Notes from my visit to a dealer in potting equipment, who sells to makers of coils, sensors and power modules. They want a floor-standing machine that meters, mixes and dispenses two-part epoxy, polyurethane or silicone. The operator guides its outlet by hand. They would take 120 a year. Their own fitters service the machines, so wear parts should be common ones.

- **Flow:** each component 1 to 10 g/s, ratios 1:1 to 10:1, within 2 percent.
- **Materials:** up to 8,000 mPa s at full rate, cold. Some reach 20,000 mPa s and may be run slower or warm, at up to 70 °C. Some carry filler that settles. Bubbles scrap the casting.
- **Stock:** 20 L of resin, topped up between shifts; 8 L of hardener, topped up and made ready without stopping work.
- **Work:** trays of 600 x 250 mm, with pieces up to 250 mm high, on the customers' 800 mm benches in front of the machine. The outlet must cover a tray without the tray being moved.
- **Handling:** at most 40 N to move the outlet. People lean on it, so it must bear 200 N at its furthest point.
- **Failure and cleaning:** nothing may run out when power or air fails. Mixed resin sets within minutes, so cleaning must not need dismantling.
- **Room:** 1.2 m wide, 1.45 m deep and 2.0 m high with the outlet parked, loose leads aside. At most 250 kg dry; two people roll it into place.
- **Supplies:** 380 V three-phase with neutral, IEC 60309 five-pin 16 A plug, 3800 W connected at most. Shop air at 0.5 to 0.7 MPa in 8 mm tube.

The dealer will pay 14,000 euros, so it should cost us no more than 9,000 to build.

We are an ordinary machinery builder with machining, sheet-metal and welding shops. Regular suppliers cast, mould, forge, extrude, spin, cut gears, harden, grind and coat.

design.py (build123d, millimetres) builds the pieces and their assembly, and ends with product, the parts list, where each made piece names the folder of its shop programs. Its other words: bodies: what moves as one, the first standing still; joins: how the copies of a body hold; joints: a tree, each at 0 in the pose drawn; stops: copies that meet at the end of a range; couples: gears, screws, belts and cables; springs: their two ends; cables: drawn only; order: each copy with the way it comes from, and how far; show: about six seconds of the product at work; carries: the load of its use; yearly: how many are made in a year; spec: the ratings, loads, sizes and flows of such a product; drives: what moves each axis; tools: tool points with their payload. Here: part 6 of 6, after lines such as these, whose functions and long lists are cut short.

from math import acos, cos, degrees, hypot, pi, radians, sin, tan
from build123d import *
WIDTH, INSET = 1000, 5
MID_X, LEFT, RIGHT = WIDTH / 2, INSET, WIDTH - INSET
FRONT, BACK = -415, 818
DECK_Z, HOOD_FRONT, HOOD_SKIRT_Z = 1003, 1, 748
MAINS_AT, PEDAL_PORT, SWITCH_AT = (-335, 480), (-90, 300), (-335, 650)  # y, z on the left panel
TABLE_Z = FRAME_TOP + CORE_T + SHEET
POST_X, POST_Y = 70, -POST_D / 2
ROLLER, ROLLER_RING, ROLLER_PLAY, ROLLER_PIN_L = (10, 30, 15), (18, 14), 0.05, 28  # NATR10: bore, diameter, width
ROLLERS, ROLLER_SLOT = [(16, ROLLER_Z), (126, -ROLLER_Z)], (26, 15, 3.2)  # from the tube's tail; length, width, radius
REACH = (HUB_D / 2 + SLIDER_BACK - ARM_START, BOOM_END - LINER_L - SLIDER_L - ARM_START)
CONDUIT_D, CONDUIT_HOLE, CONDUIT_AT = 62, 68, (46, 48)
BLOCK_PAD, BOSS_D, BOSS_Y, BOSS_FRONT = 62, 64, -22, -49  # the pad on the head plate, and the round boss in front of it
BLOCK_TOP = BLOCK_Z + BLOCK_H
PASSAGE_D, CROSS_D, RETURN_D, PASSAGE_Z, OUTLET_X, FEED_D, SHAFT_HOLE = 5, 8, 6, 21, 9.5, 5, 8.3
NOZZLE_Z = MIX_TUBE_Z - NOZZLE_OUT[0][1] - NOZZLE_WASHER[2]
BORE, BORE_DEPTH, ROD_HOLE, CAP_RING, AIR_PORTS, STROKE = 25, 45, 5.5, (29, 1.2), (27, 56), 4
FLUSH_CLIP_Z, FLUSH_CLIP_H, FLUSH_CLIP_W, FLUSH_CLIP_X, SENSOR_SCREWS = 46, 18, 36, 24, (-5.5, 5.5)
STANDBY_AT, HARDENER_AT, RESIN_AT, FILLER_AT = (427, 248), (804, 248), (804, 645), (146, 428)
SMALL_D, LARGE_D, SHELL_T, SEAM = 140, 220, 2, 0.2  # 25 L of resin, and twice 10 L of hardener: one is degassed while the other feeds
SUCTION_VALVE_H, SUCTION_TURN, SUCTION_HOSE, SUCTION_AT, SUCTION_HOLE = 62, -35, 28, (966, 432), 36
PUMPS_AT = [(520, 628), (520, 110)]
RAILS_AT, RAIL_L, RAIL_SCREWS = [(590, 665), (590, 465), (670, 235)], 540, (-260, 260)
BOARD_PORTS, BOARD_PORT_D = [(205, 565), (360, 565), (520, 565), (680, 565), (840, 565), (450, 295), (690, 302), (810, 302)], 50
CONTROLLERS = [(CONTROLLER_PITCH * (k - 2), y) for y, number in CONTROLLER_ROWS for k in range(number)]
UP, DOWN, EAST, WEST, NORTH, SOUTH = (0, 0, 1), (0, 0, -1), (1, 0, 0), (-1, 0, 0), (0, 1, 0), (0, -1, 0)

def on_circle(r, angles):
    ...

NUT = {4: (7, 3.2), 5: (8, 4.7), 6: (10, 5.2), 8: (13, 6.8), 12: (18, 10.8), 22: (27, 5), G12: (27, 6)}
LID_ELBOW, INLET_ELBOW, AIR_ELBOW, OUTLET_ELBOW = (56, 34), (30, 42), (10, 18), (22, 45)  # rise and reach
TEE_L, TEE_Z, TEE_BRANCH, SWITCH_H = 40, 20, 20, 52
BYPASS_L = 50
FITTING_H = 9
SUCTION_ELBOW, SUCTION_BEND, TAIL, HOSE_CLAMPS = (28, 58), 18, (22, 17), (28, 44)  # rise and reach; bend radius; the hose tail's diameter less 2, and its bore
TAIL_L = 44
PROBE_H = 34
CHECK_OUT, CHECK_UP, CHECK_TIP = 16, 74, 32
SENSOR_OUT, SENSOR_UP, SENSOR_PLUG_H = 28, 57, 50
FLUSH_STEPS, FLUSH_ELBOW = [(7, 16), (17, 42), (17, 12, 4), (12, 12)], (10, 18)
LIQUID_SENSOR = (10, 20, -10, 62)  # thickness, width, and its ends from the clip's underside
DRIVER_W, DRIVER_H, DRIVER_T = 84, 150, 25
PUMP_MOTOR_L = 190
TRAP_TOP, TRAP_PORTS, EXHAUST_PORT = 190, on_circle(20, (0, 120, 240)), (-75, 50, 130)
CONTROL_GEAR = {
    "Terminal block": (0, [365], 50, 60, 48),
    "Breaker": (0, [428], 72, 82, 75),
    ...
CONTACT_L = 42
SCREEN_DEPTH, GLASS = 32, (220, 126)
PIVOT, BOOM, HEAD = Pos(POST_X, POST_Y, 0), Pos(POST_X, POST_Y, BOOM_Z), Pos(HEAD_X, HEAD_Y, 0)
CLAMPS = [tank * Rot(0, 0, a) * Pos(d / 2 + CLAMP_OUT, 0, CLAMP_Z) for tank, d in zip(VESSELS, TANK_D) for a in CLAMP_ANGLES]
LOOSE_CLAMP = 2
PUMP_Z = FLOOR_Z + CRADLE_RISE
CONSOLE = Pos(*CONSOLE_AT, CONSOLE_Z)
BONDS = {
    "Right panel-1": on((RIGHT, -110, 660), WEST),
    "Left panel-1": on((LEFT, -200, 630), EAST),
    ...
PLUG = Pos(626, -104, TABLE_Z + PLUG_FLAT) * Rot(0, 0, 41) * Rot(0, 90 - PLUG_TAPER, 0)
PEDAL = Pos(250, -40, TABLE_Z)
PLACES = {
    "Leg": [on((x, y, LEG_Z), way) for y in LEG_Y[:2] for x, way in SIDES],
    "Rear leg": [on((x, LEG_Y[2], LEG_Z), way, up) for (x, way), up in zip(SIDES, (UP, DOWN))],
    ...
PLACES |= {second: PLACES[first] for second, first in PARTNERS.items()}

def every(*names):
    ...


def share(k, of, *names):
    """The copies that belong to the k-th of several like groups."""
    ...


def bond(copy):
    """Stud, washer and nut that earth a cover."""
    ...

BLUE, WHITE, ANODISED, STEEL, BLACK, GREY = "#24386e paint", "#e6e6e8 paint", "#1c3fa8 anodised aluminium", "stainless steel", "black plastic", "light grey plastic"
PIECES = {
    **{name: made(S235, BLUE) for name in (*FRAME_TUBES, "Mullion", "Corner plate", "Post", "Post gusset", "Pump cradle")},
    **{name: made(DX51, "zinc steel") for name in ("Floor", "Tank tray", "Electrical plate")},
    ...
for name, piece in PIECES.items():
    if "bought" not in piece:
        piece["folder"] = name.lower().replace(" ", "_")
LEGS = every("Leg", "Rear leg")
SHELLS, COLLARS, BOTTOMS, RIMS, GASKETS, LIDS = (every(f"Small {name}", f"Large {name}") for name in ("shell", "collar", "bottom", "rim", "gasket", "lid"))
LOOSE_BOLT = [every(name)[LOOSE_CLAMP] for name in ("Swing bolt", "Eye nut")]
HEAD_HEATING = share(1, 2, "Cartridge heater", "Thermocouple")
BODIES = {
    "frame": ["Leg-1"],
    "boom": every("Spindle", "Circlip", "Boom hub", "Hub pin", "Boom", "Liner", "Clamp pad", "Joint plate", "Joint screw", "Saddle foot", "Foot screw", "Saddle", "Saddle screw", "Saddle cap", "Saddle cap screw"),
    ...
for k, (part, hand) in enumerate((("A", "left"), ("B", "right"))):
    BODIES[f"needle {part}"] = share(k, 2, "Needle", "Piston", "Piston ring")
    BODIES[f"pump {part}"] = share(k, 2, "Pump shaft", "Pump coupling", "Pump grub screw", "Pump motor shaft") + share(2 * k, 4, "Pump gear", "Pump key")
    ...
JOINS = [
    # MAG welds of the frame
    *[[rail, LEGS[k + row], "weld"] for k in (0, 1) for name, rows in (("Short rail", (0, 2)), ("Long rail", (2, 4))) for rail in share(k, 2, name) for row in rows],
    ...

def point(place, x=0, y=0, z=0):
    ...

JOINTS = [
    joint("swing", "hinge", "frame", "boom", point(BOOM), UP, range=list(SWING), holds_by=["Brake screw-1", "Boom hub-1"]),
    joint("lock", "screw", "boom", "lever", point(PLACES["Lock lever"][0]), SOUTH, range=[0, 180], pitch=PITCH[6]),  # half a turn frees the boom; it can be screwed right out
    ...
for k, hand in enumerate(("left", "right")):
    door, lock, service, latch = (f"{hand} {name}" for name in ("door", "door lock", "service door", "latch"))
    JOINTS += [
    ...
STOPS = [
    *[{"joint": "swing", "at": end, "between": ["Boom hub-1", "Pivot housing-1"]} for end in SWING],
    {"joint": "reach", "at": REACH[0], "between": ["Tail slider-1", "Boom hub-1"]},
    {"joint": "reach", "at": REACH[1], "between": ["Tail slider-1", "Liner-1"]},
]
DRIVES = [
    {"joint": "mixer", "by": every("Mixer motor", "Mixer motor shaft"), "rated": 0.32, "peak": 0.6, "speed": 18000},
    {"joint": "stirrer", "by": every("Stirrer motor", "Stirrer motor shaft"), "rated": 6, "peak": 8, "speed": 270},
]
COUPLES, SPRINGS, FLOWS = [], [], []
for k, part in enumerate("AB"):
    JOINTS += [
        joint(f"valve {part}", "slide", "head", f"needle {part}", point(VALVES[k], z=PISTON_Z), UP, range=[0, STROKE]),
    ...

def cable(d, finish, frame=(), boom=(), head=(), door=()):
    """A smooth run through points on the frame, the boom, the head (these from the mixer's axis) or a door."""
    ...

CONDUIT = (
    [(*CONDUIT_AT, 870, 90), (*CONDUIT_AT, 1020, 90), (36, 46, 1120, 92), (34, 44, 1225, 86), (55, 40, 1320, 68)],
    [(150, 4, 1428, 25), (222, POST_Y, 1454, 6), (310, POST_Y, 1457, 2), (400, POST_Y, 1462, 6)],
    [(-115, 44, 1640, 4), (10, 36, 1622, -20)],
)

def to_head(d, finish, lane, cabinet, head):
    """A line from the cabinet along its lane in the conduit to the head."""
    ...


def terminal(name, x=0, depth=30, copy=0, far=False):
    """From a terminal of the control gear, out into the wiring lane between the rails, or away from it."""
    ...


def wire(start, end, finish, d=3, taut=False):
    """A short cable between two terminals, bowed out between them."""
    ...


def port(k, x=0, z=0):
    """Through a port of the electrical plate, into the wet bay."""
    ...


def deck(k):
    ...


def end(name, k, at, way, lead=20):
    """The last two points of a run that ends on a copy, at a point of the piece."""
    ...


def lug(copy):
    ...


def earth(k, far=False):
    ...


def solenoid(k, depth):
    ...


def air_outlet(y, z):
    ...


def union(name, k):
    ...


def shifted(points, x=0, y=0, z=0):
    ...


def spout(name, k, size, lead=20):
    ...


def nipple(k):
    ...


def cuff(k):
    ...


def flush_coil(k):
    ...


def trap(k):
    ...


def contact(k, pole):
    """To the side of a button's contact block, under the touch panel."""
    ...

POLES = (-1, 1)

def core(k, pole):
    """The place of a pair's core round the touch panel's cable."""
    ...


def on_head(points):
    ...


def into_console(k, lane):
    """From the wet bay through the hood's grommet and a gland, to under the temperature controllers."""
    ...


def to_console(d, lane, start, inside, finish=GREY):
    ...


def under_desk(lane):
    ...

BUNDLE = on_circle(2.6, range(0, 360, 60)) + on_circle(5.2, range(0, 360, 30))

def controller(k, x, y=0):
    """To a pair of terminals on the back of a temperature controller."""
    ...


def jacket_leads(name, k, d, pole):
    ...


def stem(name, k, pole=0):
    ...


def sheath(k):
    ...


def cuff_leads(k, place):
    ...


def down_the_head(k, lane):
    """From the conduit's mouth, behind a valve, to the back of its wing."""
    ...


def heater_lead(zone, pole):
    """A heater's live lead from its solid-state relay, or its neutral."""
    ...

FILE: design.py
def heater_earth(zone):
    """From the earth block to a zone's metal: a tank's stud, a cartridge's sheath or a hose's braid."""
    start, (u, v) = terminal("Earth block", 5.5 * zone - 22, 50), on_circle(19, [40 * zone])[0]
    x, z = BOARD_PORTS[6][0] + u, BOARD_PORTS[6][1] + v
    run = [*start, (start[0][0] + 30, -12, z), (x - 40, -8, z), *port(6, u, v)]
    if zone >= len(HEATER_WAYS):
        k = zone - len(HEATER_WAYS)
        return to_head(2.5, EARTH, (13.5, 12 * k - 6), [*run, (x - 20, 78, 360 + v), (480, 76, 450 + 6 * k), (270, 156, 600 + 6 * k), (140, 126, 725 + 6 * k)], [*down_the_head(k, 6), *on_head(sheath(2 + k))])
    return cable(2.5, EARTH, [*run, *EARTH_WAYS[zone]])


def sensor_lead(zone):
    """From a temperature controller to its thermocouple."""
    run = [*controller(zone, -14, -14)[::-1], *into_console(1, BUNDLE[zone])[::-1]]
    if zone >= len(SENSOR_WAYS):
        k = zone - len(SENSOR_WAYS)
        return to_head(2, COUPLE, (13.5, 4 * k - 2), [*run, (820, 125 + 4 * k, 660), (500, 118 + 4 * k, 690), (160, 98 + 4 * k, 745)], [*down_the_head(k, 0), *on_head(stem("Thermocouple", 2 + k))])
    return cable(2, COUPLE, [*run, *SENSOR_WAYS[zone]])


# The nine zones: three tanks, two pumps and two hoses in the wet bay, then the two wings of the mixing block
HEATER_WAYS = [
    ([(660, 85, 350), (470, 112, 430)], lambda pole: jacket_leads("Small heater", 0, SMALL_D, pole)),
    ([(720, 85, 350), (790, 122, 430)], lambda pole: jacket_leads("Small heater", 1, SMALL_D, pole)),
    ([(700, 200, 335), (720, 400, 350), (790, 490, 430)], lambda pole: jacket_leads("Large heater", 0, LARGE_D, pole)),
    ([(680, 200, 335), (640, 520, 345), (580, 668, 325)], lambda pole: stem("Cartridge heater", 0, pole)),
    ([(660, 150, 335), (590, 168, 320)], lambda pole: stem("Cartridge heater", 1, pole)),
    ([(695, 200, 325), (695, 590, 320)], lambda pole: cuff_leads(0, pole)),
    ([(690, 100, 300)], lambda pole: cuff_leads(1, pole)),
]
EARTH_WAYS = {  # the left tank has its wire on the collar
    1: [(730, 120, 318), (810, 190, 328), *lug("Small bottom-2")],
    2: [(715, 200, 325), (800, 420, 320), (822, 580, 326), *lug("Large bottom-1")],
    3: [*shifted(HEATER_WAYS[3][0], -6), *sheath(0)],
    4: [*shifted(HEATER_WAYS[4][0], -6), *sheath(1)],
    5: [*shifted(HEATER_WAYS[5][0], -8), *cuff_leads(0, -2)],
    6: [*shifted(HEATER_WAYS[6][0], -12), *cuff_leads(1, -2)],
}
SENSOR_WAYS = [
    [(880, 90, 400), (760, 170, 345), (420, 205, 325), *stem("Tank thermocouple", 0)],
    [(884, 90, 400), (790, 190, 325), *stem("Tank thermocouple", 1)],
    [(888, 88, 385), (910, 200, 332), (770, 590, 325), *stem("Tank thermocouple", 2)],
    [(892, 90, 400), (915, 200, 340), (860, 400, 335), (590, 570, 320), *stem("Thermocouple", 0)],
    [(896, 90, 400), (760, 86, 345), (595, 90, 318), *stem("Thermocouple", 1)],
    [(900, 90, 400), (920, 200, 335), (860, 420, 325), (705, 615, 305), *cuff_leads(0, 0)],
    [(904, 90, 400), (800, 150, 335), (710, 135, 305), *cuff_leads(1, 0)],
]


RUBBER, BRAID, CLEAR_TUBE, YELLOW, EARTH, COUPLE = "black rubber", STEEL, "#c8ccd0 plastic", "#c8c040 plastic", "green-yellow plastic", "#2c4434 plastic"
LOOPS = [
    [(36, 40, 1622), (62, 36, 1690), (76, 6, 1752), (70, -36, 1745), (52, -50, 1670), (44, -48, 1570), (56, -42, 1490)],
    [(26, 26, 1620), (36, 26, 1680), (50, 0, 1738), (48, -38, 1730), (30, -54, 1665), (10, -54, 1570), (-32, -48, 1490)],
    [(32, 34, 1618), (52, 30, 1670), (60, 0, 1716), (54, -40, 1708), (38, -62, 1650), (24, -66, 1575), (OUTLET_X + 2, BOSS_FRONT - SENSOR_OUT, 1500)],
]
BYPASS_LOOP = [(131, 128, 25), (130, 153, 23), (104, 180, 0), (74, 156, -27), (73, 125, -28)]  # from the pump's axis
TABLE, ZONES = TABLE_Z + 7, range(len(CONTROLLERS))
# Supply rails
#   380 V three-phase with neutral, 10 A: plug, five-core lead, gland, four-pole main switch, terminals, 30 mA residual-current breaker. Every load lies between a phase and neutral, on 220 V.
#   L1, 6.2 A: controls and drives 1200 W, head 2 x 80 W. L2, 5.1 A: resin tank 800 W, pump A 80 W, hose A 240 W. L3, 6 A: hardener tanks 2 x 500 W, pump B 80 W, hose B 240 W.
#   Earth from the terminals to electrical plate, frame, panels, doors, hood, worktop, console, head, vacuum pump, solvent tank, left tank, and the stirrer's lid and motor.
#   Earth from the terminals by the earth block to the other two tanks, the sheaths of the four cartridges and the braids of both heated hoses.
#   24 V 5 A from the control supply: PLC, safety relay, touch panel, nine temperature controllers, lamp, sensors, solenoids, both contactor coils.
#   220 V behind the contactor: drive supply, speed controller (stirrer 0.4 A), relay block (vacuum pump 1 A).
#   48 V 10 A from the drive supply: two pump drivers (3.5 A each, 6 A a phase) and the mixer driver (2.5 A).
#   Three phases behind the heater contactor: nine fused solid-state relays, each worked by the controller that reads its zone's thermocouple; each heater has its own cut-out.
# Each pump motor has a motor and an encoder cable to its driver; the mixer motor has three phase leads and a Hall cable to the driver on the head.
# PLC outputs work five air valves, two flush valves, three vacuum valves, the lamp and the vacuum pump's relay.
# Level sensors, pressure sensor, air switch, pedal, key and buttons go to PLC inputs; the speed knob to the speed controller.
# The stop button and each pump's pressure switch open the safety relay, which drops both contactors and the solenoids: drives and heaters stop, and the springs shut both needles.
CABLES = [
    cable(CONDUIT_D, "#26282e plastic", *[[p[:3] for p in part] for part in CONDUIT]),
    *[cable(21, "#26282e plastic", head=loop) for loop in LOOPS],
    # resin, hardener, solvent and purge air; both heated hoses hang in a bow under the deck, which pays out for swing and reach
    cable(16, BRAID, [*spout("Outlet elbow", 1, OUTLET_ELBOW)[::-1], *nipple(0)]),
    cable(16, BRAID, [*spout("Outlet elbow", 0, OUTLET_ELBOW)[::-1], (620, 385, 198), (775, 385, 198), *end("Outlet tee", 0, (-OUTLET_ELBOW[1], 0, OUTLET_ELBOW[0]), WEST)]),
    cable(16, BRAID, [*spout("Outlet tee", 0, OUTLET_ELBOW, 8)[::-1], (765, 143, 202), *nipple(2)]),
    *[cable(9, BRAID, [*end("Bypass valve", k, (0, 0, BYPASS_L), UP, 6)[::-1], *shifted(BYPASS_LOOP, *at, PUMP_Z), *nipple(2 * k + 1)]) for k, at in enumerate(PUMPS_AT)],
    to_head(18, RUBBER, (-10, 14), [*cuff(0), (763, 634, 240), (804, 575, 245), (720, 445, 365), (470, 445, 415), (270, 345, 595), (240, 170, 755)], [(66, 20, 1575), (88, -30, 1490), (102, -56, 1430), *on_head(spout("Inlet elbow", 0, INLET_ELBOW))]),
    to_head(18, RUBBER, (-10, -14), [*cuff(1), (762, 125, 254), (795, 110, 310), (690, 80, 430), (550, 85, 460), (300, 185, 465), (70, 245, 640)], [(21, 4, 1604), (18, -34, 1588), (4, -47, 1581), (-44, -58, 1556), (-70, -32, 1480), (-88, 1, 1420), *on_head(spout("Inlet elbow", 1, INLET_ELBOW, 10))]),
    to_head(12, RUBBER, (10, -19), [*air_outlet(0, 40), (230, 130, 510), (140, 150, 660)], [*LOOPS[2][1:-1], (4, -52, 1486), (-40, -60, 1456), (-110, -70, 1440), (-185, -72, 1418), (-237, -72, 1364), (-219, -72, 1306), (-166, -62, 1282), *on_head(spout("Flush elbow", 0, FLUSH_ELBOW, 14))]),
    to_head(12, RUBBER, (10, 19), [*spout("Outlet elbow", 2, OUTLET_ELBOW)[::-1], (110, 240, 520), (80, 110, 670)], [*LOOPS[0][1:-1], (62, -66, 1478), (125, -78, 1452), (168, -70, 1400), (172, -66, 1332), (152, -52, 1298), *on_head(spout("Flush elbow", 2, FLUSH_ELBOW, 12))]),
    cable(7, "white plastic", head=[*on_head(spout("Flush elbow", 1, FLUSH_ELBOW))[::-1], (-256, -24, 1440), (-292, -26, 1398), (-262, -42, 1361), (-190, -52, 1352), *on_head(end("Check valve", 1, (CHECK_UP, 0, CHECK_TIP), UP, 16))]),
    cable(7, "white plastic", head=[*on_head(spout("Flush elbow", 3, FLUSH_ELBOW))[::-1], (255, -24, 1420), (290, -24, 1378), (262, -14, 1346), (208, 2, 1331), (160, 9, 1329), (141, 9, 1345), *on_head(end("Check valve", 0, (CHECK_UP, 0, CHECK_TIP), UP, 8))]),
    # compressed air: supply, both sides of both pistons at 0.5 MPa, and the tanks at 0.2 MPa; the fifth valve feeds the solvent tank during a flush, and otherwise vents it outside
    cable(8, "blue plastic", [*union("Air inlet", 0)[::-1], (80, 560, 230), (75, 240, 230), (64, 105, 330), (50, 80, 435), *end("Air regulator", 0, (50, 0, 30), EAST, 6)]),
    cable(8, "blue plastic", [*end("Air regulator", 0, (0, 21, 10), NORTH, 30)[::-1], (118, 56, 620), *end("Valve manifold", 0, (52, 0, 16), EAST, 6)]),
    *[to_head(4, YELLOW, (4, 7.5 - 5 * k), [*solenoid(k, 20), (170 + 14 * k, 90, 592), (150 + 10 * k, 122, 650), (115 + 5 * k, 112, 735)], [*shifted(LOOPS[k // 2][1:], 5 - 8 * (k % 2)), ((74, -24)[k // 2], (-52, -42)[k % 2], 1445), *on_head(spout("Air elbow", k, AIR_ELBOW, 8))]) for k in range(4)],
    cable(6, CLEAR_TUBE, [*air_outlet(12, 20), (280, 85, 540), (400, 85, 760), *deck(3), (575, 125, 1075), (500, 200, 1142), *end("Air fitting", 0, (0, 0, FITTING_H), UP, 4)]),
    cable(6, CLEAR_TUBE, [*air_outlet(0, 20), (260, 120, 510), (330, 350, 760), *deck(4), (690, 300, 1090), (810, 220, 1146), *end("Air fitting", 1, (0, 0, FITTING_H), UP, 4)]),
    cable(6, CLEAR_TUBE, [*air_outlet(-12, 20), (255, 130, 490), (300, 390, 720), (600, 760, 850), (760, 790, 885), *deck(9), (832, 782, 1120), (834, 750, 1160), *end("Air fitting", 2, (0, 0, FITTING_H), UP, 10)]),
    cable(6, CLEAR_TUBE, [*air_outlet(12, 34), (270, 72, 530), (285, 60, 615), *end("Valve manifold", 0, (-52, -15, 16), WEST, 6)]),
    cable(6, CLEAR_TUBE, [*solenoid(4, 20), (240, 100, 590), (240, 220, 790), (222, 296, 950), *end("Air fitting", 3, (0, 0, FITTING_H), UP)]),
    cable(8, CLEAR_TUBE, [*end("Valve manifold", 0, (-52, 15, 16), WEST, 10)[::-1], (310, 130, 650), (320, 400, 560), (310, 490, 350), (270, 650, 305), *union("Exhaust union", 1)]),
    # vacuum, on the three material tanks only; the pump blows out through the rear panel
    cable(8, CLEAR_TUBE, [*end("Vacuum pump", 0, EXHAUST_PORT, NORTH)[::-1], (135, 600, 295), *union("Exhaust union", 0)]),
    cable(13, BRAID, [*spout("Lid elbow", 0, LID_ELBOW)[::-1], (570, 295, 1116), (710, 368, 1062), (890, 388, 1062), *deck(6)[::-1], (820, 420, 700), (330, 470, 520), (225, 445, 470), *trap(1)]),
    cable(13, BRAID, [*spout("Lid elbow", 1, LID_ELBOW)[::-1], (925, 240, 1098), *deck(5)[::-1], (915, 330, 760), (760, 390, 640), (330, 360, 510), (225, 364, 470), *trap(2)]),
    cable(SUCTION_HOSE, CLEAR_TUBE, [
        *spout("Suction elbow", 0, SUCTION_ELBOW, 12)[::-1], (916, 480, 1134), (956, 442, 1068), *[(*SUCTION_AT, DECK_Z + z) for z in (12, -10, -70)], (830, 465, 740), (350, 420, 600), *end("Hose tail", 0, (0, 0, TAIL_L), UP, 40)]),
    cable(13, RUBBER, [
        point(PLUG, z=4), point(PLUG, z=-10), (587, -122, TABLE + 10), (552, -110, TABLE), (500, -80, TABLE), (407, -66, TABLE), (352, -90, TABLE), (380, -140, TABLE), (445, -165, TABLE + 12), (482, -155, 880), (482, -106, 946), (440, -106, 895),
        (397, -128, 832), (310, -104, TABLE + 14), (206, -90, TABLE), (133, -182, TABLE), (77, -335, TABLE), (0, -399, TABLE + 3), (-90, -420, 740), (-130, -330, 640), (-90, -230, 760),
        (4, -184, TABLE + 4), (150, -187, TABLE + 14), (408, -215, TABLE), (610, -228, TABLE), (650, -212, TABLE), (662, -178, TABLE), (648, -145, TABLE), (614, -114, TABLE), (570, -66, TABLE), (505, -28, TABLE), (420, -32, TABLE),
        (320, -82, TABLE), (190, -72, TABLE), (70, -72, TABLE), (-3, -122, TABLE + 3), (-90, -170, 720), (-135, -180, 520), (-110, -300, 460), *[(x, *MAINS_AT) for x in (-35, -20, 20, 35)],
        (105, -330, 520), (115, -328, 605), *end("Switch block", 0, (-12, 0, CONTACT_L), UP, 12)]),
    # earth
    cable(3, EARTH, [*earth(0), (328, 20, 610), point(PLACES["Earth nut"][-1], 3, 0, NUT[5][1])]),
    cable(3, EARTH, [*earth(13), (328, -20, 560), (330, -30, 390), (440, -14, 310), *terminal("Earth block", -22, 50)[::-1]]),
    cable(3, EARTH, [*earth(6), (320, -10, 560), (300, -45, 400), *lug("Cross rail-5")]),
    cable(3, EARTH, [*earth(7), *port(1, 14, 4), (320, 200, 680), (360, 420, 730), (600, 775, 840), (760, 800, 880), *shifted(deck(9), -5), (815, 770, 1095), *lug("Large lid-1")]),
    cable(3, EARTH, [*lug("Large lid-1")[::-1], (RESIN_AT[0], RESIN_AT[1] + 75, 1200), (RESIN_AT[0], RESIN_AT[1] + 39.5, 1240)]),
    cable(3, EARTH, [*earth(8), *port(1, -15, -2), (260, 190, 700), (160, 295, 820), *lug("Solvent shell-1")]),
    cable(3, EARTH, [*earth(12), *port(1, 6, -12), (335, 200, 490), (340, 385, 420), (350, 415, 270), *end("Vacuum pump", 0, (105, 20, 62), EAST)]),
    cable(3, EARTH, [*earth(9, True), (370, -40, 730), (480, -130, 756), (860, -130, 735), *lug("Right panel-1")]),
    cable(3, EARTH, [*earth(10, True), (380, -60, 728), (470, -180, 745), *lug("Worktop-1")]),
    cable(3, EARTH, [*earth(9), (320, -60, 600), (120, -190, 610), *lug("Left panel-1")]),
    cable(3, EARTH, [*earth(1), *port(1, 0, 12), (300, 200, 640), (330, 480, 620), (470, 720, 660), *lug("Rear panel-1")]),
    cable(3, EARTH, [*earth(2), *port(1, 8, 12), (310, 90, 760), *lug("Hood-1")]),
    cable(5, RUBBER, [*earth(3), *port(1, -14, 8), (280, 200, 800), *deck(0), (300, 241, 1042), *lug("Small collar-1")]),
    *[cable(3, EARTH, [*earth(10 + k), (360, -150, 590), (MID_X + s * 280, -280, 400), (MID_X + s * 410, -320, 340)], door=[(body, p) for p in lug(f"Door-{k + 1}")]) for k, (s, body) in enumerate(((-1, "left door"), (1, "right door")))],
    to_console(2, core(5, 0), [*earth(4), (400, 20, 600), (600, 22, 590)], [point(CONSOLE, -70, 105, 26), *lug("Console wall-1")], EARTH),
    to_head(3, EARTH, (20, 7), [*earth(5), *port(1, -6, -8), (290, 115, 660), (160, 110, 750)], [(60, 44, 1598), (128, 16, 1555), (162, 14, 1490), (155, 50, 1420), (132, 104, 1385), *on_head(end("Bracket bolt", 1, (4, 0, 6), UP))]),
    # 380 and 220 V
    cable(10, RUBBER, [*end("Switch block", 0, (12, 0, CONTACT_L), UP)[::-1], (180, -270, 720), (330, -120, 745), (372, -25, 730), *terminal("Terminal block", 10, far=True)[::-1]]),
    *[wire(terminal(a, x + pole, 30 + pole), terminal(b, u + pole, 30 + pole), colour) for pole, colour in ((-3, "brown plastic"), (3, "blue plastic")) for a, x, b, u in (
        ("Contactor", -12, "Drive supply", -24), ("Contactor", 12, "Speed controller", -12))],
    *[wire(terminal(a, x + pole, 52 + pole, far=True), terminal(b, u + pole, 52 + pole, far=True), colour) for pole, colour in ((-3, "brown plastic"), (3, "blue plastic")) for a, x, b, u in (
        ("Breaker", 26, "Contactor", 0), ("Breaker", 12, "Control supply", 0))],
    *[wire(terminal("Terminal block", 2 + 6 * k, 14 + 6 * k), terminal("Breaker", 18 * k - 27, 14 + 6 * k), f"{colour} plastic") for k, colour in enumerate(("grey", "black", "brown", "blue"))],
    wire(terminal("Contactor", 0, 55), terminal("Relay block", 0, 40), RUBBER, 5),
    # heating
    cable(9, RUBBER, [*terminal("Breaker", -18, 50, far=True), (414, -50, 742), (425, -110, 690), (470, -125, 480), (520, -70, 350), *terminal("Heater contactor", -6, 66)[::-1]]),
    cable(3, "red plastic", [*terminal("Safety relay", 0, 90), (545, -95, 560), (560, -100, 400), *terminal("Heater contactor", 16, 66)[::-1]]),
    wire(terminal("Heater contactor", -17, 16, far=True), terminal("Neutral block", 0, 16, far=True), "blue plastic", taut=True),
    *[wire(terminal("Heater contactor", 11 * phase - 17, 26 + 5 * zone, far=True), terminal("Heater relay", 0, 26 + 5 * zone, zone, True), "brown plastic", 2.5, taut=True) for zone, phase in enumerate((3, 3, 2, 2, 3, 2, 3, 1, 1))],
    *[heater_lead(zone, pole) for zone in ZONES for pole in POLES],
    *[heater_earth(zone) for zone in ZONES[1:]],
    *[sensor_lead(zone) for zone in ZONES],
    *[cable(2, GREY, [*start, ((start[0][0] + 2 * BOARD_PORTS[7][0]) / 3, 8, BOARD_PORTS[7][1] + 2 * v), *port(7, 2 * u, 2 * v), (850 + u, 80 + v, 380), *into_console(1, (u, v)), *controller(zone, 14, -14)])
      for zone in ZONES for start, (u, v) in [(terminal("Heater relay", 0, 46, zone), BUNDLE[len(ZONES) + zone])]],
    cable(2.5, "red plastic", [*terminal("Control supply", 0, 40), (620, -10, 575), (810, 0, 565), *port(4, 14, 0), *into_console(1, (0, 0)), *controller(2, 0)]),
    *[cable(2.5, "red plastic", [*controller(a, 0)[::-1], *controller(b, 0)]) for a, b in ((0, 1), (1, 2), (2, 3), (3, 4), (0, 5), (5, 6), (6, 7), (7, 8))],
    # 48 V, 24 V and signals, each a cable of two or more cores
    *[wire(terminal("Drive supply", 20 + 12 * k, 70), terminal("Pump driver", -16, 70, k), "red plastic", 5) for k in (0, 1)],
    *[wire(terminal("PLC", -50 + 10 * k, 45), terminal("Pump driver", -4, 45, k), GREY, 4) for k in (0, 1)],
    wire(terminal("Control supply", 10, 60), terminal("PLC", -62, 60), "red plastic"),
    wire(terminal("Control supply", -8, 80), terminal("Safety relay", 5, 80), "red plastic"),
    wire(terminal("Safety relay", -5, 66), terminal("Contactor", 4, 66), "red plastic"),
    wire(terminal("Safety relay", 0, 50), terminal("PLC", -68, 50), "red plastic", 5),
    cable(4, GREY, [*terminal("PLC", -34, 58), (600, -25, 580), (260, -15, 570), *port(0, -6, -8), (175, 125, 530), *end("Air regulator", 0, (0, 10, 54), UP, 24)]),
    *[cable(4, GREY, [*terminal("PLC", -40, 16 + 6 * k), *port(2, 6 * k - 6, -10), (540, 150, 460), (520, 380, 440), *way, *end("Vacuum valve", k, (14 * x, 14 * y, 25), (x, y, 0), 10)])
      for k, ((x, y), way) in enumerate(zip(on_circle(1, (0, 120, 240)), ([(330, 410, 390)], [(330, 440, 400), (205, 462, 370)], [(340, 395, 385), (250, 372, 356), (200, 342, 356)])))],
    cable(4, GREY, [*terminal("Safety relay", 6, 36), *port(2, 4, 8), (570, 150, 470), (590, 420, 420), (600, 540, 345), (604, 615, 345), *end("Pressure switch", 0, (0, 0, SWITCH_H), UP, 12)]),
    cable(4, GREY, [*terminal("Safety relay", -6, 36), *port(2, -4, 8), (580, 90, 470), (600, 112, 360), *end("Pressure switch", 1, (0, 0, SWITCH_H), UP, 12)]),
    wire(terminal("PLC", 60, 30, far=True), terminal("Relay block", -10, 30, far=True), GREY, 4),
    cable(5, GREY, [*terminal("PLC", -56, 34), (580, -8, 586), (260, 0, 580), *port(0, 6, 6), (212, 115, 590), *end("Valve manifold", 0, (0, 0, 56), UP, 14)]),
    # motors
    *[cable(d, RUBBER, [*terminal("Pump driver", x, 60, k, True), (490 + 50 * k + x, -30, 325), *port(5, x, 8 - 16 * k), *shifted(way, y=x), *end("Pump motor", k, (x, 0, PUMP_MOTOR_L), UP)])
      for k, way in enumerate(([(370, 220, 300), (340, 490, 300), (230, 600, 295), (155, 628, 262)], [(390, 105, 290), (230, 110, 292), (155, 110, 262)])) for d, x in ((8, -10), (5, 10))],
    cable(7, RUBBER, [*terminal("Speed controller", 10, 50), (805, -10, 552), *port(4, -8, -10), (700, 130, 700), (640, 480, 840), *deck(8), (680, 590, 1090), (745, 585, 1170), (790, 580, 1222), (RESIN_AT[0], RESIN_AT[1] - 39.5, 1240)]),
    cable(7, RUBBER, [*terminal("Relay block", 20, 36), *port(4, 10, -10), (700, 110, 480), (560, 380, 450), (400, 420, 260), *end("Vacuum pump", 0, (105, 0, 62), EAST)]),
    *[cable(5, RUBBER, [
        *start, (300, -110, 560), (160, -120, 340), *[(x, PEDAL_PORT[0] + 6 * k - 3, PEDAL_PORT[1] + 2) for x in (30, -25)], (-50, -40 + 30 * k, 420), (-14 - 14 * k, 20, 720), (-22 + 12 * k, 40, 930), (4, 84, 1040),
        (20, 82, 1225), (36, 72, 1330)], [(140, 20 + 3 * k, 1456), (222, POST_Y + 24, 1479), (310, POST_Y + 24, 1481), (400, POST_Y + 16, 1494)],
        [(-115, 72, 1664), (-85, 74, 1660), (-40, 78, 1610), (-90, 56, 1552), (-170, 40, 1545), (-212 + 8 * k, 26, 1470), *on_head(end("Mixer driver", 0, (-DRIVER_W / 2 - 16, -39 + 18 * k, 12), WEST, 8))])
      for k, start in enumerate((terminal("Drive supply", 0, 100), [*terminal("PLC", -25, 62), (600, -85, 570)]))],
    *[cable(3, colour, head=[*on_head(end("Mixer driver", 0, (-DRIVER_W / 2 - 16, 18 + 7 * k, 12), WEST, 8))[::-1], (-200 + 5 * k, 26, 1500), (-160, 24, 1540 - 2 * k), (-80, 16, 1542 - 3 * k), (-27.5, 0, 1542 - 3 * k)])
      for k, colour in enumerate(("#6a4c8c plastic", "#20908c plastic", "#20908c plastic", RUBBER))],
    # sensors and flush valves
    to_head(5, RUBBER, (20, 0), [*terminal("PLC", -12, 24), *port(3, -14, 0), (500, 90, 690), (160, 90, 760)], [*LOOPS[2][1:], *on_head(end("Sensor plug", 0, (0, 0, SENSOR_PLUG_H), UP, 8))]),
    to_head(4, RUBBER, (20, -7), [*terminal("PLC", -4, 24), *port(3, -8, -12), (500, 96, 682), (160, 84, 752)], [(40, 50, 1590), (-10, 66, 1520), (-150, 58, 1410), (-168, 20, 1390), *flush_coil(0)]),
    to_head(4, RUBBER, (24, 3.5), [*terminal("PLC", 0, 32), *port(3, -2, -4), (500, 101, 677), (160, 94, 748)], [(56, 44, 1596), (110, 30, 1520), (156, 24, 1410), *flush_coil(1)]),
    to_head(11, RUBBER, (-22, 0), [*terminal("PLC", 6, 40), *port(3, 4, -12), (500, 106, 672), (170, 104, 745)], [*LOOPS[2][1:-1], (38, -58, 1470), (30, -56, 1400), (32, -66, 1325), (44, -76, 1276), (96, -72, 1300), (130, -66, 1380), (156, -54, 1432), (192, -34, 1410), *on_head(end("Liquid sensor", 0, (FLUSH_CLIP_X + LIQUID_SENSOR[0] / 2, 0, LIQUID_SENSOR[3]), UP))]),
    cable(6, RUBBER, [*terminal("PLC", 16, 28), *port(3, -6, 12), (630, 110, 760), *deck(1), (580, 165, 1085), (505, 250, 1130), *end("Level probe", 0, (0, 0, PROBE_H), UP, 4)]),
    cable(6, RUBBER, [*terminal("PLC", 24, 28), *port(3, 4, 12), (660, 100, 760), *deck(2), (665, 160, 1090), (770, 268, 1150), (818, 278, 1142), *end("Level probe", 1, (0, 0, PROBE_H), UP, 4)]),
    cable(6, RUBBER, [*terminal("PLC", 32, 28), *port(3, 14, 4), (650, 400, 740), *deck(7), (668, 692, 1120), (700, 675, 1168), *end("Level probe", 2, (0, 0, PROBE_H), UP)]),
    cable(4, GREY, [*terminal("PLC", 38, 28), *port(3, 14, -6), (580, 380, 740), (300, 590, 900), *end("Level switch", 0, (0, 0, SWITCH_H), UP)]),
    cable(4, GREY, [*terminal("Speed controller", 0, 24), (795, 10, 560), *port(4, -14, 2), (700, 85, 800), (300, 50, 900), *end("Speed dial", 0, (0, 0, -12), DOWN)]),
    # console and pedal
    to_console(5, (0, 0), terminal("PLC", 44, 28), [under_desk((0, 0)), *end("Touch panel", 0, (-30, 60, -SCREEN_DEPTH), DOWN, 10)]),
    *[to_console(2, core(0, pole), [*terminal("Safety relay", 4 * pole, 20), (580, 20 + 2 * pole, 590)], [under_desk(core(0, pole)), *contact(0, pole)]) for pole in POLES],
    *[to_console(2, core(k, pole), terminal("PLC", 50 + 5 * k, 22 + 2 * pole), [under_desk(core(k, pole)), *contact(k, pole)]) for k in (1, 2, 3) for pole in POLES],
    *[cable(2, GREY, [*terminal("PLC", 70, 22 + 2 * pole), (810, 5, 586), *port(4, u, 10 + v), *way[:3], (way[2][0], -8, way[2][2]), (880, -24 + 2 * pole, 856), *end("Lamp base", 0, (0, 4 * pole, -12), DOWN, 12)])
      for pole in POLES for u, v in [core(4, pole)] for way in [into_console(0, (u, v))]],
    cable(5, "#a8a8ac plastic", [
        point(PEDAL, 38, 0, 7), point(PEDAL, 62, 0, 7), (336, -66, TABLE + 14), (318, -125, TABLE + 22), (262, -170, TABLE), (215, -150, 846), (165, -150, TABLE + 10), (125, -135, TABLE + 4), (108, -120, 850), (76, -140, 846),
        (52, -165, TABLE + 14), (-8, -215, TABLE + 2), (-40, -200, 700), (-60, -120, 380), *[(x, PEDAL_PORT[0], PEDAL_PORT[1] - 3.5) for x in (-30, -20, 30)], (300, -150, 380), (620, -100, 560), *terminal("PLC", -18, 62)[::-1]]),
]

# ---------------------------------------------------------------- order of assembly
def put(what, way=None, travel=60, **more):
    copies = [copy for item in ([what] if isinstance(what, str) else what) for copy in (every(item) if item in PLACES else [item])]
    return {"put": copies} | ({"from": [round(v, 5) for v in way], "travel": travel} if way else {}) | more


def fit(what, travel=40, partner=None, sign=1, then=None):
    """Steps that bring each copy in along its own axis, those that point the same way together; then is the way on, out of the cabinet."""
    steps = {}
    for copy in put(what)["put"]:
        name, number = copy.rsplit("-", 1)
        way = tuple(round(sign * v, 5) + 0 for v in Plane(PLACES[name][int(number) - 1]).z_dir)
        steps.setdefault((way, partner and number), []).extend([copy, f"{partner}-{number}"] if partner else [copy])
    return [put(copies, path=[[v * travel for v in way], then]) if then else put(copies, way, travel) for (way, _), copies in steps.items()]


def group(name, steps, way=None, travel=60, **more):
    return [{"group": name, "steps": steps}, put(f"@{name}", way, travel, **more)]


def bonded(copy, then=None):
    return [step for part in bond(copy) for step in fit(part, 30, then=then)]


def bearing(name, n):
    return [f"{name} inner ring-{n}", f"{name} outer ring-{n}"]


def side_frame(k):
    return [put(LEGS[2 + k]), put(share(k, 2, "Short rail"), SOUTH), put(LEGS[k], SOUTH), put(share(k, 2, "Long rail"), NORTH), put(LEGS[4 + k], NORTH)]


def pump_steps(k):
    def own(*names):
        return share(k, 2, *names)

    gears, keys, bushes = own("Pump gear"), own("Pump key"), own("Pump bush")
    pump = [put(own("Pump front plate")), put(bushes[:2], EAST), put(own("Pump dowel"), EAST), put(own("Pump centre plate"), EAST)]
    for shaft, key, gear in zip(own("Pump shaft", "Idler shaft"), keys, gears):
        pump += group(f"geared {shaft}", [put(shaft), put(key, NORTH, 20), put(gear, EAST)], EAST, 150)
    pump += [*group(f"port plate {k + 1}", [put(own("Pump port plate")), put(bushes[2:], WEST)], EAST, 60), *fit(own("Pump screw"), 60)]
    pump += [put(own("Pump seal"), WEST, 110), put(own("Pump gland"), WEST, 110), *fit(own("Gland screw"))]
    return group(f"pump set {k + 1}", [
        put(own("Pump cradle")), put(own("Pump motor", "Pump motor shaft"), WEST), *fit(own("Reducer screw"), 20),
        put(own("Pump coupling"), path=[[35, 0, 0], [0, 0, 90]]), *group(f"pump {k + 1}", pump, EAST, 100),
        *fit(own("Pump bolt"), 90), *fit(own("Pump nut"), 20), *fit(own("Pump grub screw")), *[put(tee, EAST) for tee in own("Pump tee")],
        *fit(own("Hose nipple", "Hose cuff", "Pressure switch", "Bypass valve")), *fit(share(k, 4, "Cartridge heater", "Thermocouple"))], path=[[0, 0, 20], [0, BACK / 2 - PUMPS_AT[k][1], 0], [0, 0, 700]])


def tank_steps(k):
    def own(*names):
        return share(k, 3, *names)

    shell = [put(SHELLS[k]), put(BOTTOMS[k], DOWN), put(COLLARS[k], UP), put(RIMS[k], UP), put(own("Weld socket"), DOWN), put(own("Tank stud"), DOWN), *fit(own("Clevis")), *fit(own("Tank thermocouple"))]
    shell += bonded(COLLARS[k] if COLLARS[k] in BONDS else BOTTOMS[k])
    steps = [*group(f"tank {k + 1}", shell, UP, 750), *fit(own("Tank nut"), 20), *fit(f"Ball valve-{k + 1}", 45, "Ball valve handle", then=[300 if k else -600, 0, 0]), *fit(own("Strainer"), 20), *fit(("Outlet elbow-1", "Outlet tee-1", "Outlet elbow-2")[k], 20), put(GASKETS[k], UP)]
    steps.append(put(every("Small heater", "Large heater")[k], in_place="wound"))
    lid = [put(LIDS[k])]
    if k == 2:
        lid += [
            put("Stirrer housing", UP, 100), put("Coupling guard", UP), put("Motor pillar", UP), *bonded("Large lid-1"),
            put("Stirrer seal", UP, 150), put("Seal washer", UP, 150), put(bearing("Stirrer", 1), UP, 150), put("Stirrer spacer", UP, 150), put(bearing("Stirrer", 2), UP, 150), put("Bore circlip", UP, 150),
            *group("paddle", [put("Stirrer shaft"), put("Paddle rod", DOWN), put("Stirrer blade-1", NORTH), put("Stirrer blade-2", WEST)], DOWN, 130), put("Shaft circlip", UP, 150),
            put("Stirrer coupling", UP, 80), *fit("Stirrer motor", 60, "Stirrer motor shaft"), *fit("Gearbox screw", 200), *fit("Stirrer grub screw"),
            *fit("Fill valve", 300, "Fill handle"), *group("resin funnel", [put("Riser"), put("Funnel", UP)], UP, 250),
            *fit("Suction valve", 90, "Suction handle"), *fit("Suction elbow"), *fit(every("Hose clamp")[:2]), *fit("Bleed valve")]
    else:
        lid += [*fit(f"Vent valve-{k + 1}", 90, "Vent handle"), *fit(f"Lid elbow-{k + 1}", 90)]
    lid += [*fit(own("Air valve"), 90, "Air handle"), *fit(own("Air fitting"))]
    steps += group(f"lid {k + 1}", [*lid, *fit(own("Relief valve"), 90), *fit(own("Level probe"), 700)], UP, 750)
    for n in range(4 * k, 4 * k + 4):
        axes, pin = Plane(CLAMPS[n]), fit(f"Clevis pin-{n + 1}", 50, then=[0, 0, 500] if k < 2 else None)
        steps += [put(f"Swing bolt-{n + 1}", axes.x_dir, 30), *pin, *fit(f"Eye nut-{n + 1}", 20)] if n != LOOSE_CLAMP else [
            *group("undone bolt", [put(LOOSE_BOLT[0]), *fit(LOOSE_BOLT[1])], axes.x_dir, 30), *pin]
    return steps


def valve_steps(k):
    def own(*names):
        return share(k, 2, *names)

    return [
        put(own("Seat ring"), UP), put(own("Valve body"), UP), put(own("Rod seal")[0], UP), put(own("Needle guide"), UP),
        *group(f"cylinder {k + 1}", [put(own("Air cylinder")), put(own("Rod seal")[1], DOWN), *fit(own("Air elbow"))], UP, 60), *fit(own("Valve screw"), 90),
        *group(f"needle {k + 1}", [put(own("Piston")), put(own("Piston ring"), UP), put(own("Needle"), DOWN)], UP, 120),
        *[put(own(name), UP) for name in ("Valve spring", "Cap ring", "Cylinder cap", "Cap screw", "Stroke screw", "Stroke nut")]]


def filter_steps(k):
    def own(*names):
        return share(k, 2, *names)

    cap = [put(own("Filter cap")), put(own("Filter element"), DOWN), put(own("Sight gasket")[1], DOWN, 110)]
    steps = [put(own("Filter foot")), *fit(own("Tie rod")), put(own("Sight gasket")[0], UP, 130), put(own("Sight glass"), UP, 130), *[put("Flush clip", UP, 100)] * k, *group(f"filter cap {k + 1}", cap, UP, 130), *fit(own("Tie nut"))]
    steps += [*fit("Clip screw"), put("Liquid sensor", EAST), *fit("Sensor screw")] * k
    return group(f"filter {k + 1}", [*steps, *fit(own("Flush valve")), *fit(own("Flush elbow"))], SOUTH, 100)


def cam_steps(n, then):
    return [*fit(f"Lock cam-{n}", sign=-1, then=then), *fit(f"Cam screw-{n}", then=then)]


def service_steps(k):
    return [*fit(f"Hinge leaf-{k + 1}", 40, "Hinge flap"), *fit(f"Service door-{k + 1}", 70, sign=-1), *fit(f"Latch housing-{k + 1}", 70, "Latch wing"), *fit(f"Lock nut-{k + 3}", 60)]


def door_steps(k):
    leaf = [put(f"Door-{k + 1}"), *bonded(f"Door-{k + 1}"), *fit(share(k, 2, "Door nut"), 20), put(f"Door handle-{k + 1}", SOUTH), *fit(share(k, 2, "Handle screw"))]
    leaf += [*fit(f"Lock housing-{k + 1}", 90, "Lock insert"), *fit(f"Lock nut-{k + 1}", 60)]
    return [*group(f"door {k + 1}", leaf, SOUTH, 70), *[
        put(pivot, path=[[0, 0, rise], [0, 80, 0], [200 if k else -200, 0, 0]]) for pivot, rise in zip(share(k, 2, "Door pivot"), (-30, 30) if k else (30, -30))], *cam_steps(k + 1, [-600, 0, 0])]


HEAD_STEPS = [
    put("Mixing block"), put("Mixer seal", DOWN), *fit(["Blanking screw", "Port plug"]), *fit(HEAD_HEATING),
    *group("mixer spindle", [put("Mixer column"), put(bearing("Mixer", 1), DOWN), put("Mixer shaft", UP, 200), put(bearing("Mixer", 2), UP)], UP, 60),
    *fit("Column screw", 160), *valve_steps(0), *valve_steps(1),
    put("Motor mount", UP), *fit("Mount screw"), put("Mixer coupling", UP), *fit("Mixer motor", 40, "Mixer motor shaft"), *fit("Motor screw", 80), *fit("Mixer grub screw"),
    put("Mixer rotor", DOWN), put("Chamber ring", DOWN, 200), put("Mixing tube", DOWN, 200), put("Nozzle washer", DOWN), put("Nozzle", DOWN),
    *fit("Inlet elbow"), *fit(["Check valve", "Sensor elbow"]), put(["Pressure sensor", "Sensor plug"], UP), put("Hose guide", UP, 150), *fit("Guide screw"),
    put("Head plate", NORTH), put("Head bracket", NORTH), *fit("Block screw"),
    put("Stay cover", NORTH), put("Head handle", NORTH), *fit("Head handle screw", 60),
]
SOLVENT_STEPS = [
    put("Solvent shell"), put("Tank hanger", UP), *fit("Filler base", sign=-1), *fit(["Filler neck", "Side socket"]), *bonded("Solvent shell-1"), *fit(["Air fitting-4", "Relief valve-4", "Level switch"]),
    *fit("Ball valve-5", 30, "Ball valve handle"), *fit("Strainer-4"), *fit("Outlet elbow-3"),
]
CONSOLE_STEPS = [
    put("Console wall"), *bonded("Console wall-1", [0, 0, -130]), put("Console ledge", DOWN), put("Console top", UP), put("Lamp bracket", NORTH), *fit("Touch panel", 60, "Touch glass"),
    *[put(share(k, 2, "Panel clip"), path=[[s * 4, 0, 0], [0, 0, -130]]) for k, s in enumerate((-1, 1))], *fit(["Stop button", "Key switch", "Start button"]),
    *fit("Temperature controller", 80, "Controller display"), *fit("Controller clip", 62, then=[0, -60, -50]),
    *fit("Contact block", 15), put(["Lamp base", "Lamp lens", "Lamp cap"], UP), *fit("Panel nut-1"), *fit(every("Cable gland")[2:]), *fit(every("Gland nut")[5:], 40, then=[0, 0, -130]),
    put("Console base", DOWN), *fit("Base screw"), put("Rubber foot", DOWN),
]
ORDER = [
    *side_frame(0), put(["Cross rail", "Door rail"], EAST), put("Mullion", SOUTH), *group("right side", side_frame(1), EAST, 60),
    put("Corner plate", DOWN), put("Post gusset", path=[[0, 0, -40], [100, -150, 0], [0, 0, 700]]), *group("post", [put("Pivot housing"), *fit("Brake nut"), put("Post", DOWN)], UP, 480), *bonded("Cross rail-5", [0, 0, 1050]),
    *[step for k in range(4) for step in group(f"foot {k + 1}", [put(f"Levelling foot-{k + 1}"), put(f"Foot nut-{k + 1}", UP)], DOWN, 40)],
    *fit("Castor", 30, "Castor wheel", -1),
    *group("floor", [put("Floor"), *fit("Clinch nut")], UP, 20), *fit("Floor screw"),
    *group("electrics", [
        put("Electrical plate"), put("Earth stud", NORTH), *fit(every("Earth washer")[-1]), *fit(every("Earth nut")[-1]), *fit("Plate grommet"), *fit(["DIN rail", "Valve manifold", "Air regulator"]), *fit("Gear screw"),
        *[put(copy, EAST, RAIL_L) for _, copy in sorted(pair for name, gear in CONTROL_GEAR.items() for pair in zip(gear[1], every(name)))]], path=[[0, 140, 0], [0, 0, 1200]]), *[step for copy in every("Plate screw") for step in fit(copy, 200, then=[0, 0, 1050])],
    *pump_steps(0), *pump_steps(1), put("Vacuum pump", UP, 700), *fit("Vacuum valve"), *fit("Hose tail"), *fit("Hose clamp-3"), *fit("Cradle screw", 20),
    put("Tank tray", EAST, WIDTH), *fit("Tray screw"),
    *group("hood", [
        put("Hood"), put("Hood end-1", WEST), put("Hood end-2", EAST), put("Hanger stud", DOWN), *bonded("Hood-1", [0, 0, -150]), *fit(["Grommet", "Conduit grommet", "Hose grommet", "Deck gland"]), *fit("Deck nut"), *fit("Warning sign"), put(["Speed dial", "Speed knob"], UP), *fit("Panel nut-2"),
        *group("solvent tank", SOLVENT_STEPS, DOWN, 320), *fit("Hanger nut"), *fit("Ball valve-4", 30, "Ball valve handle"),
        *group("solvent funnel", [put("Small riser"), put("Small funnel", UP)], UP, 40)], UP, 620), *fit("Hood screw"),
    *tank_steps(2), *tank_steps(1), *tank_steps(0),
    *group("worktop", [put("Worktop"), put("Worktop corner", DOWN), *bonded("Worktop-1"), put("Worktop core", DOWN)], SOUTH, 450), *fit(share(0, 2, "Worktop screw"), 70, then=[-100, 0, 0]), *fit(share(1, 2, "Worktop screw"), 70, then=[100, 0, 0]),
    put("Worktop seal", in_place="poured"),
    *group("boom", [
        put("Boom hub"), put("Boom", EAST), put("Spindle", DOWN, 100), put("Hub pin", WEST), put("Pivot bush-1", DOWN, 150), put("Pivot spacer", DOWN, 150), put("Pivot bush-2", DOWN), put("Circlip", DOWN),
        *group("inner boom", [
            put("Inner boom"), *[put(share(k, 2, "Roller core", "Roller ring"), path=[[0, 0, -ROLLERS[k][1]], [-160, 0, 0]]) for k in (1, 0)], put("Tail slider", WEST), *fit(["Roller pin", "Slider pin"]), *fit("Tube plug")], EAST, 300),
        *group("front liner", [put("Liner-1"), put("Clamp pad", SOUTH)], EAST, 750), put("Liner-2", EAST, 750), *fit("Joint plate"), *fit("Joint screw"), *fit("Lock lever"),
        put("Saddle foot", UP), *fit("Foot screw"), put("Saddle", UP), *fit("Saddle screw", 100)], UP, 180),
    *fit(["Keeper screw", "Brake screw"]),
    *group("head", HEAD_STEPS, SOUTH, 100), put("Bolt sleeve", NORTH), *fit("Bracket bolt"), *fit("Bracket nut", 12),
    *[put(copy, in_place="wound") for copy in every("Valve cover", "Tube cover")],
    put(["Mixer driver", "Driver terminals"], UP, 200), *fit("Driver screw"),
    put("Flush spacer", SOUTH), *filter_steps(0), *filter_steps(1), *fit("Flush screw", 70),
    put("Saddle cap", UP), *fit("Saddle cap screw"),
    *group("console", CONSOLE_STEPS, SOUTH, 400),
    *fit("Door bush", 20), *door_steps(0), *door_steps(1),
    *group("left panel", [put("Left panel"), *bonded("Left panel-1"), *service_steps(0), *fit(every("Cable gland")[:2]), *fit(every("Gland nut")[3:5]), *fit("Main switch"), *fit("Switch block")], WEST, 80), *cam_steps(3, [0, 120, 0]),
    *group("right panel", [put("Right panel"), *bonded("Right panel-1"), *service_steps(1)], EAST, 80), *cam_steps(4, [0, 120, 0]),
    *group("rear panel", [put("Rear panel"), *bonded("Rear panel-1"), *fit(["Air inlet", "Exhaust union"]), *fit(every("Gland nut")[:3])], NORTH), *fit("Panel screw"),
    put(["Pedal", "Treadle"], UP), put(["Plug body", "Plug shroud"], path=[[0, 0, 150], [0, -500, 0]]),
]


def reach(travel):
    """The slide, with the turn of its rollers."""
    turn = round(degrees(2 * travel / ROLLER[1]))
    return {"reach": travel, "tail roller": -turn, "front roller": turn}


product = {
    "name": "Two-part resin dispensing machine",
    "yearly": 120,
    "pieces": PIECES,
    "bodies": BODIES,
    "joins": JOINS,
    "joints": JOINTS,
    "stops": STOPS,
    "couples": COUPLES,
    "springs": SPRINGS,
    "drives": DRIVES,
    "tools": [{"on": "Nozzle-1", "at": point(HEAD, z=NOZZLE_Z), "payload_kg": 0.5}],  # the liquid in head and hoses
    "cables": CABLES,
    "order": ORDER,
    "show": [
        {"move": {"lock": 180, "stirrer": 100}, "seconds": 0.4},
        {"move": {"swing": -18, **reach(REACH[0]), "stirrer": 390}, "seconds": 1.2},
        {"move": {"valve A": STROKE, "valve B": STROKE, "mixer": 360, "stirrer": 440}, "seconds": 0.2},
        {"move": {"swing": -27, **reach(-195), "pump A": 540, "pump B": 270, "mixer": 1980, "stirrer": 680}, "seconds": 1, "steady": True},
        {"move": {"valve A": 0, "valve B": 0, "mixer": 2340, "stirrer": 730}, "seconds": 0.2},
        {"move": {"swing": -50, **reach(-100), "mixer": 3240, "stirrer": 870}, "seconds": 0.6},
        {"move": {"valve A": STROKE, "valve B": STROKE, "mixer": 3600, "stirrer": 920}, "seconds": 0.2},
        {"move": {"swing": -62, **reach(REACH[1]), "pump A": 1080, "pump B": 540, "mixer": 5220, "stirrer": 1160}, "seconds": 1, "steady": True},
        {"move": {"valve A": 0, "valve B": 0, "mixer": 5400, "stirrer": 1210}, "seconds": 0.2},
        {"move": {"swing": 0, **reach(0), "stirrer": 1500}, "seconds": 1.2},
        {"move": {"lock": 0, "stirrer": 1600}, "seconds": 0.4},
    ],
    "carries": [{"on": ["Worktop-1"], "newtons": 300}],  # a tray of work, an estimate
    "spec": {
        "grams": 200000,
        "volts": 380,
        "watts": 3800,
        "hot": {copy: 90 for copy in every("Small heater", "Large heater", "Cartridge heater")},
        "flows": FLOWS,
        "loads": [
            *[{"in": shell, "bar": 2.5} for shell in SHELLS + every("Solvent shell")],
            {"in": "Pump centre plate-1", "bar": 60},
            {"in": "Valve body-1", "bar": 60},
            {"on": "Mixing block-1", "newtons": 200, "way": list(DOWN), "at": list(point(HEAD, z=BLOCK_TOP))},
            {"joint": "swing", "newton_metres": 210},
            {"joint": "pump A", "newton_metres": 8},
        ],
    },
}
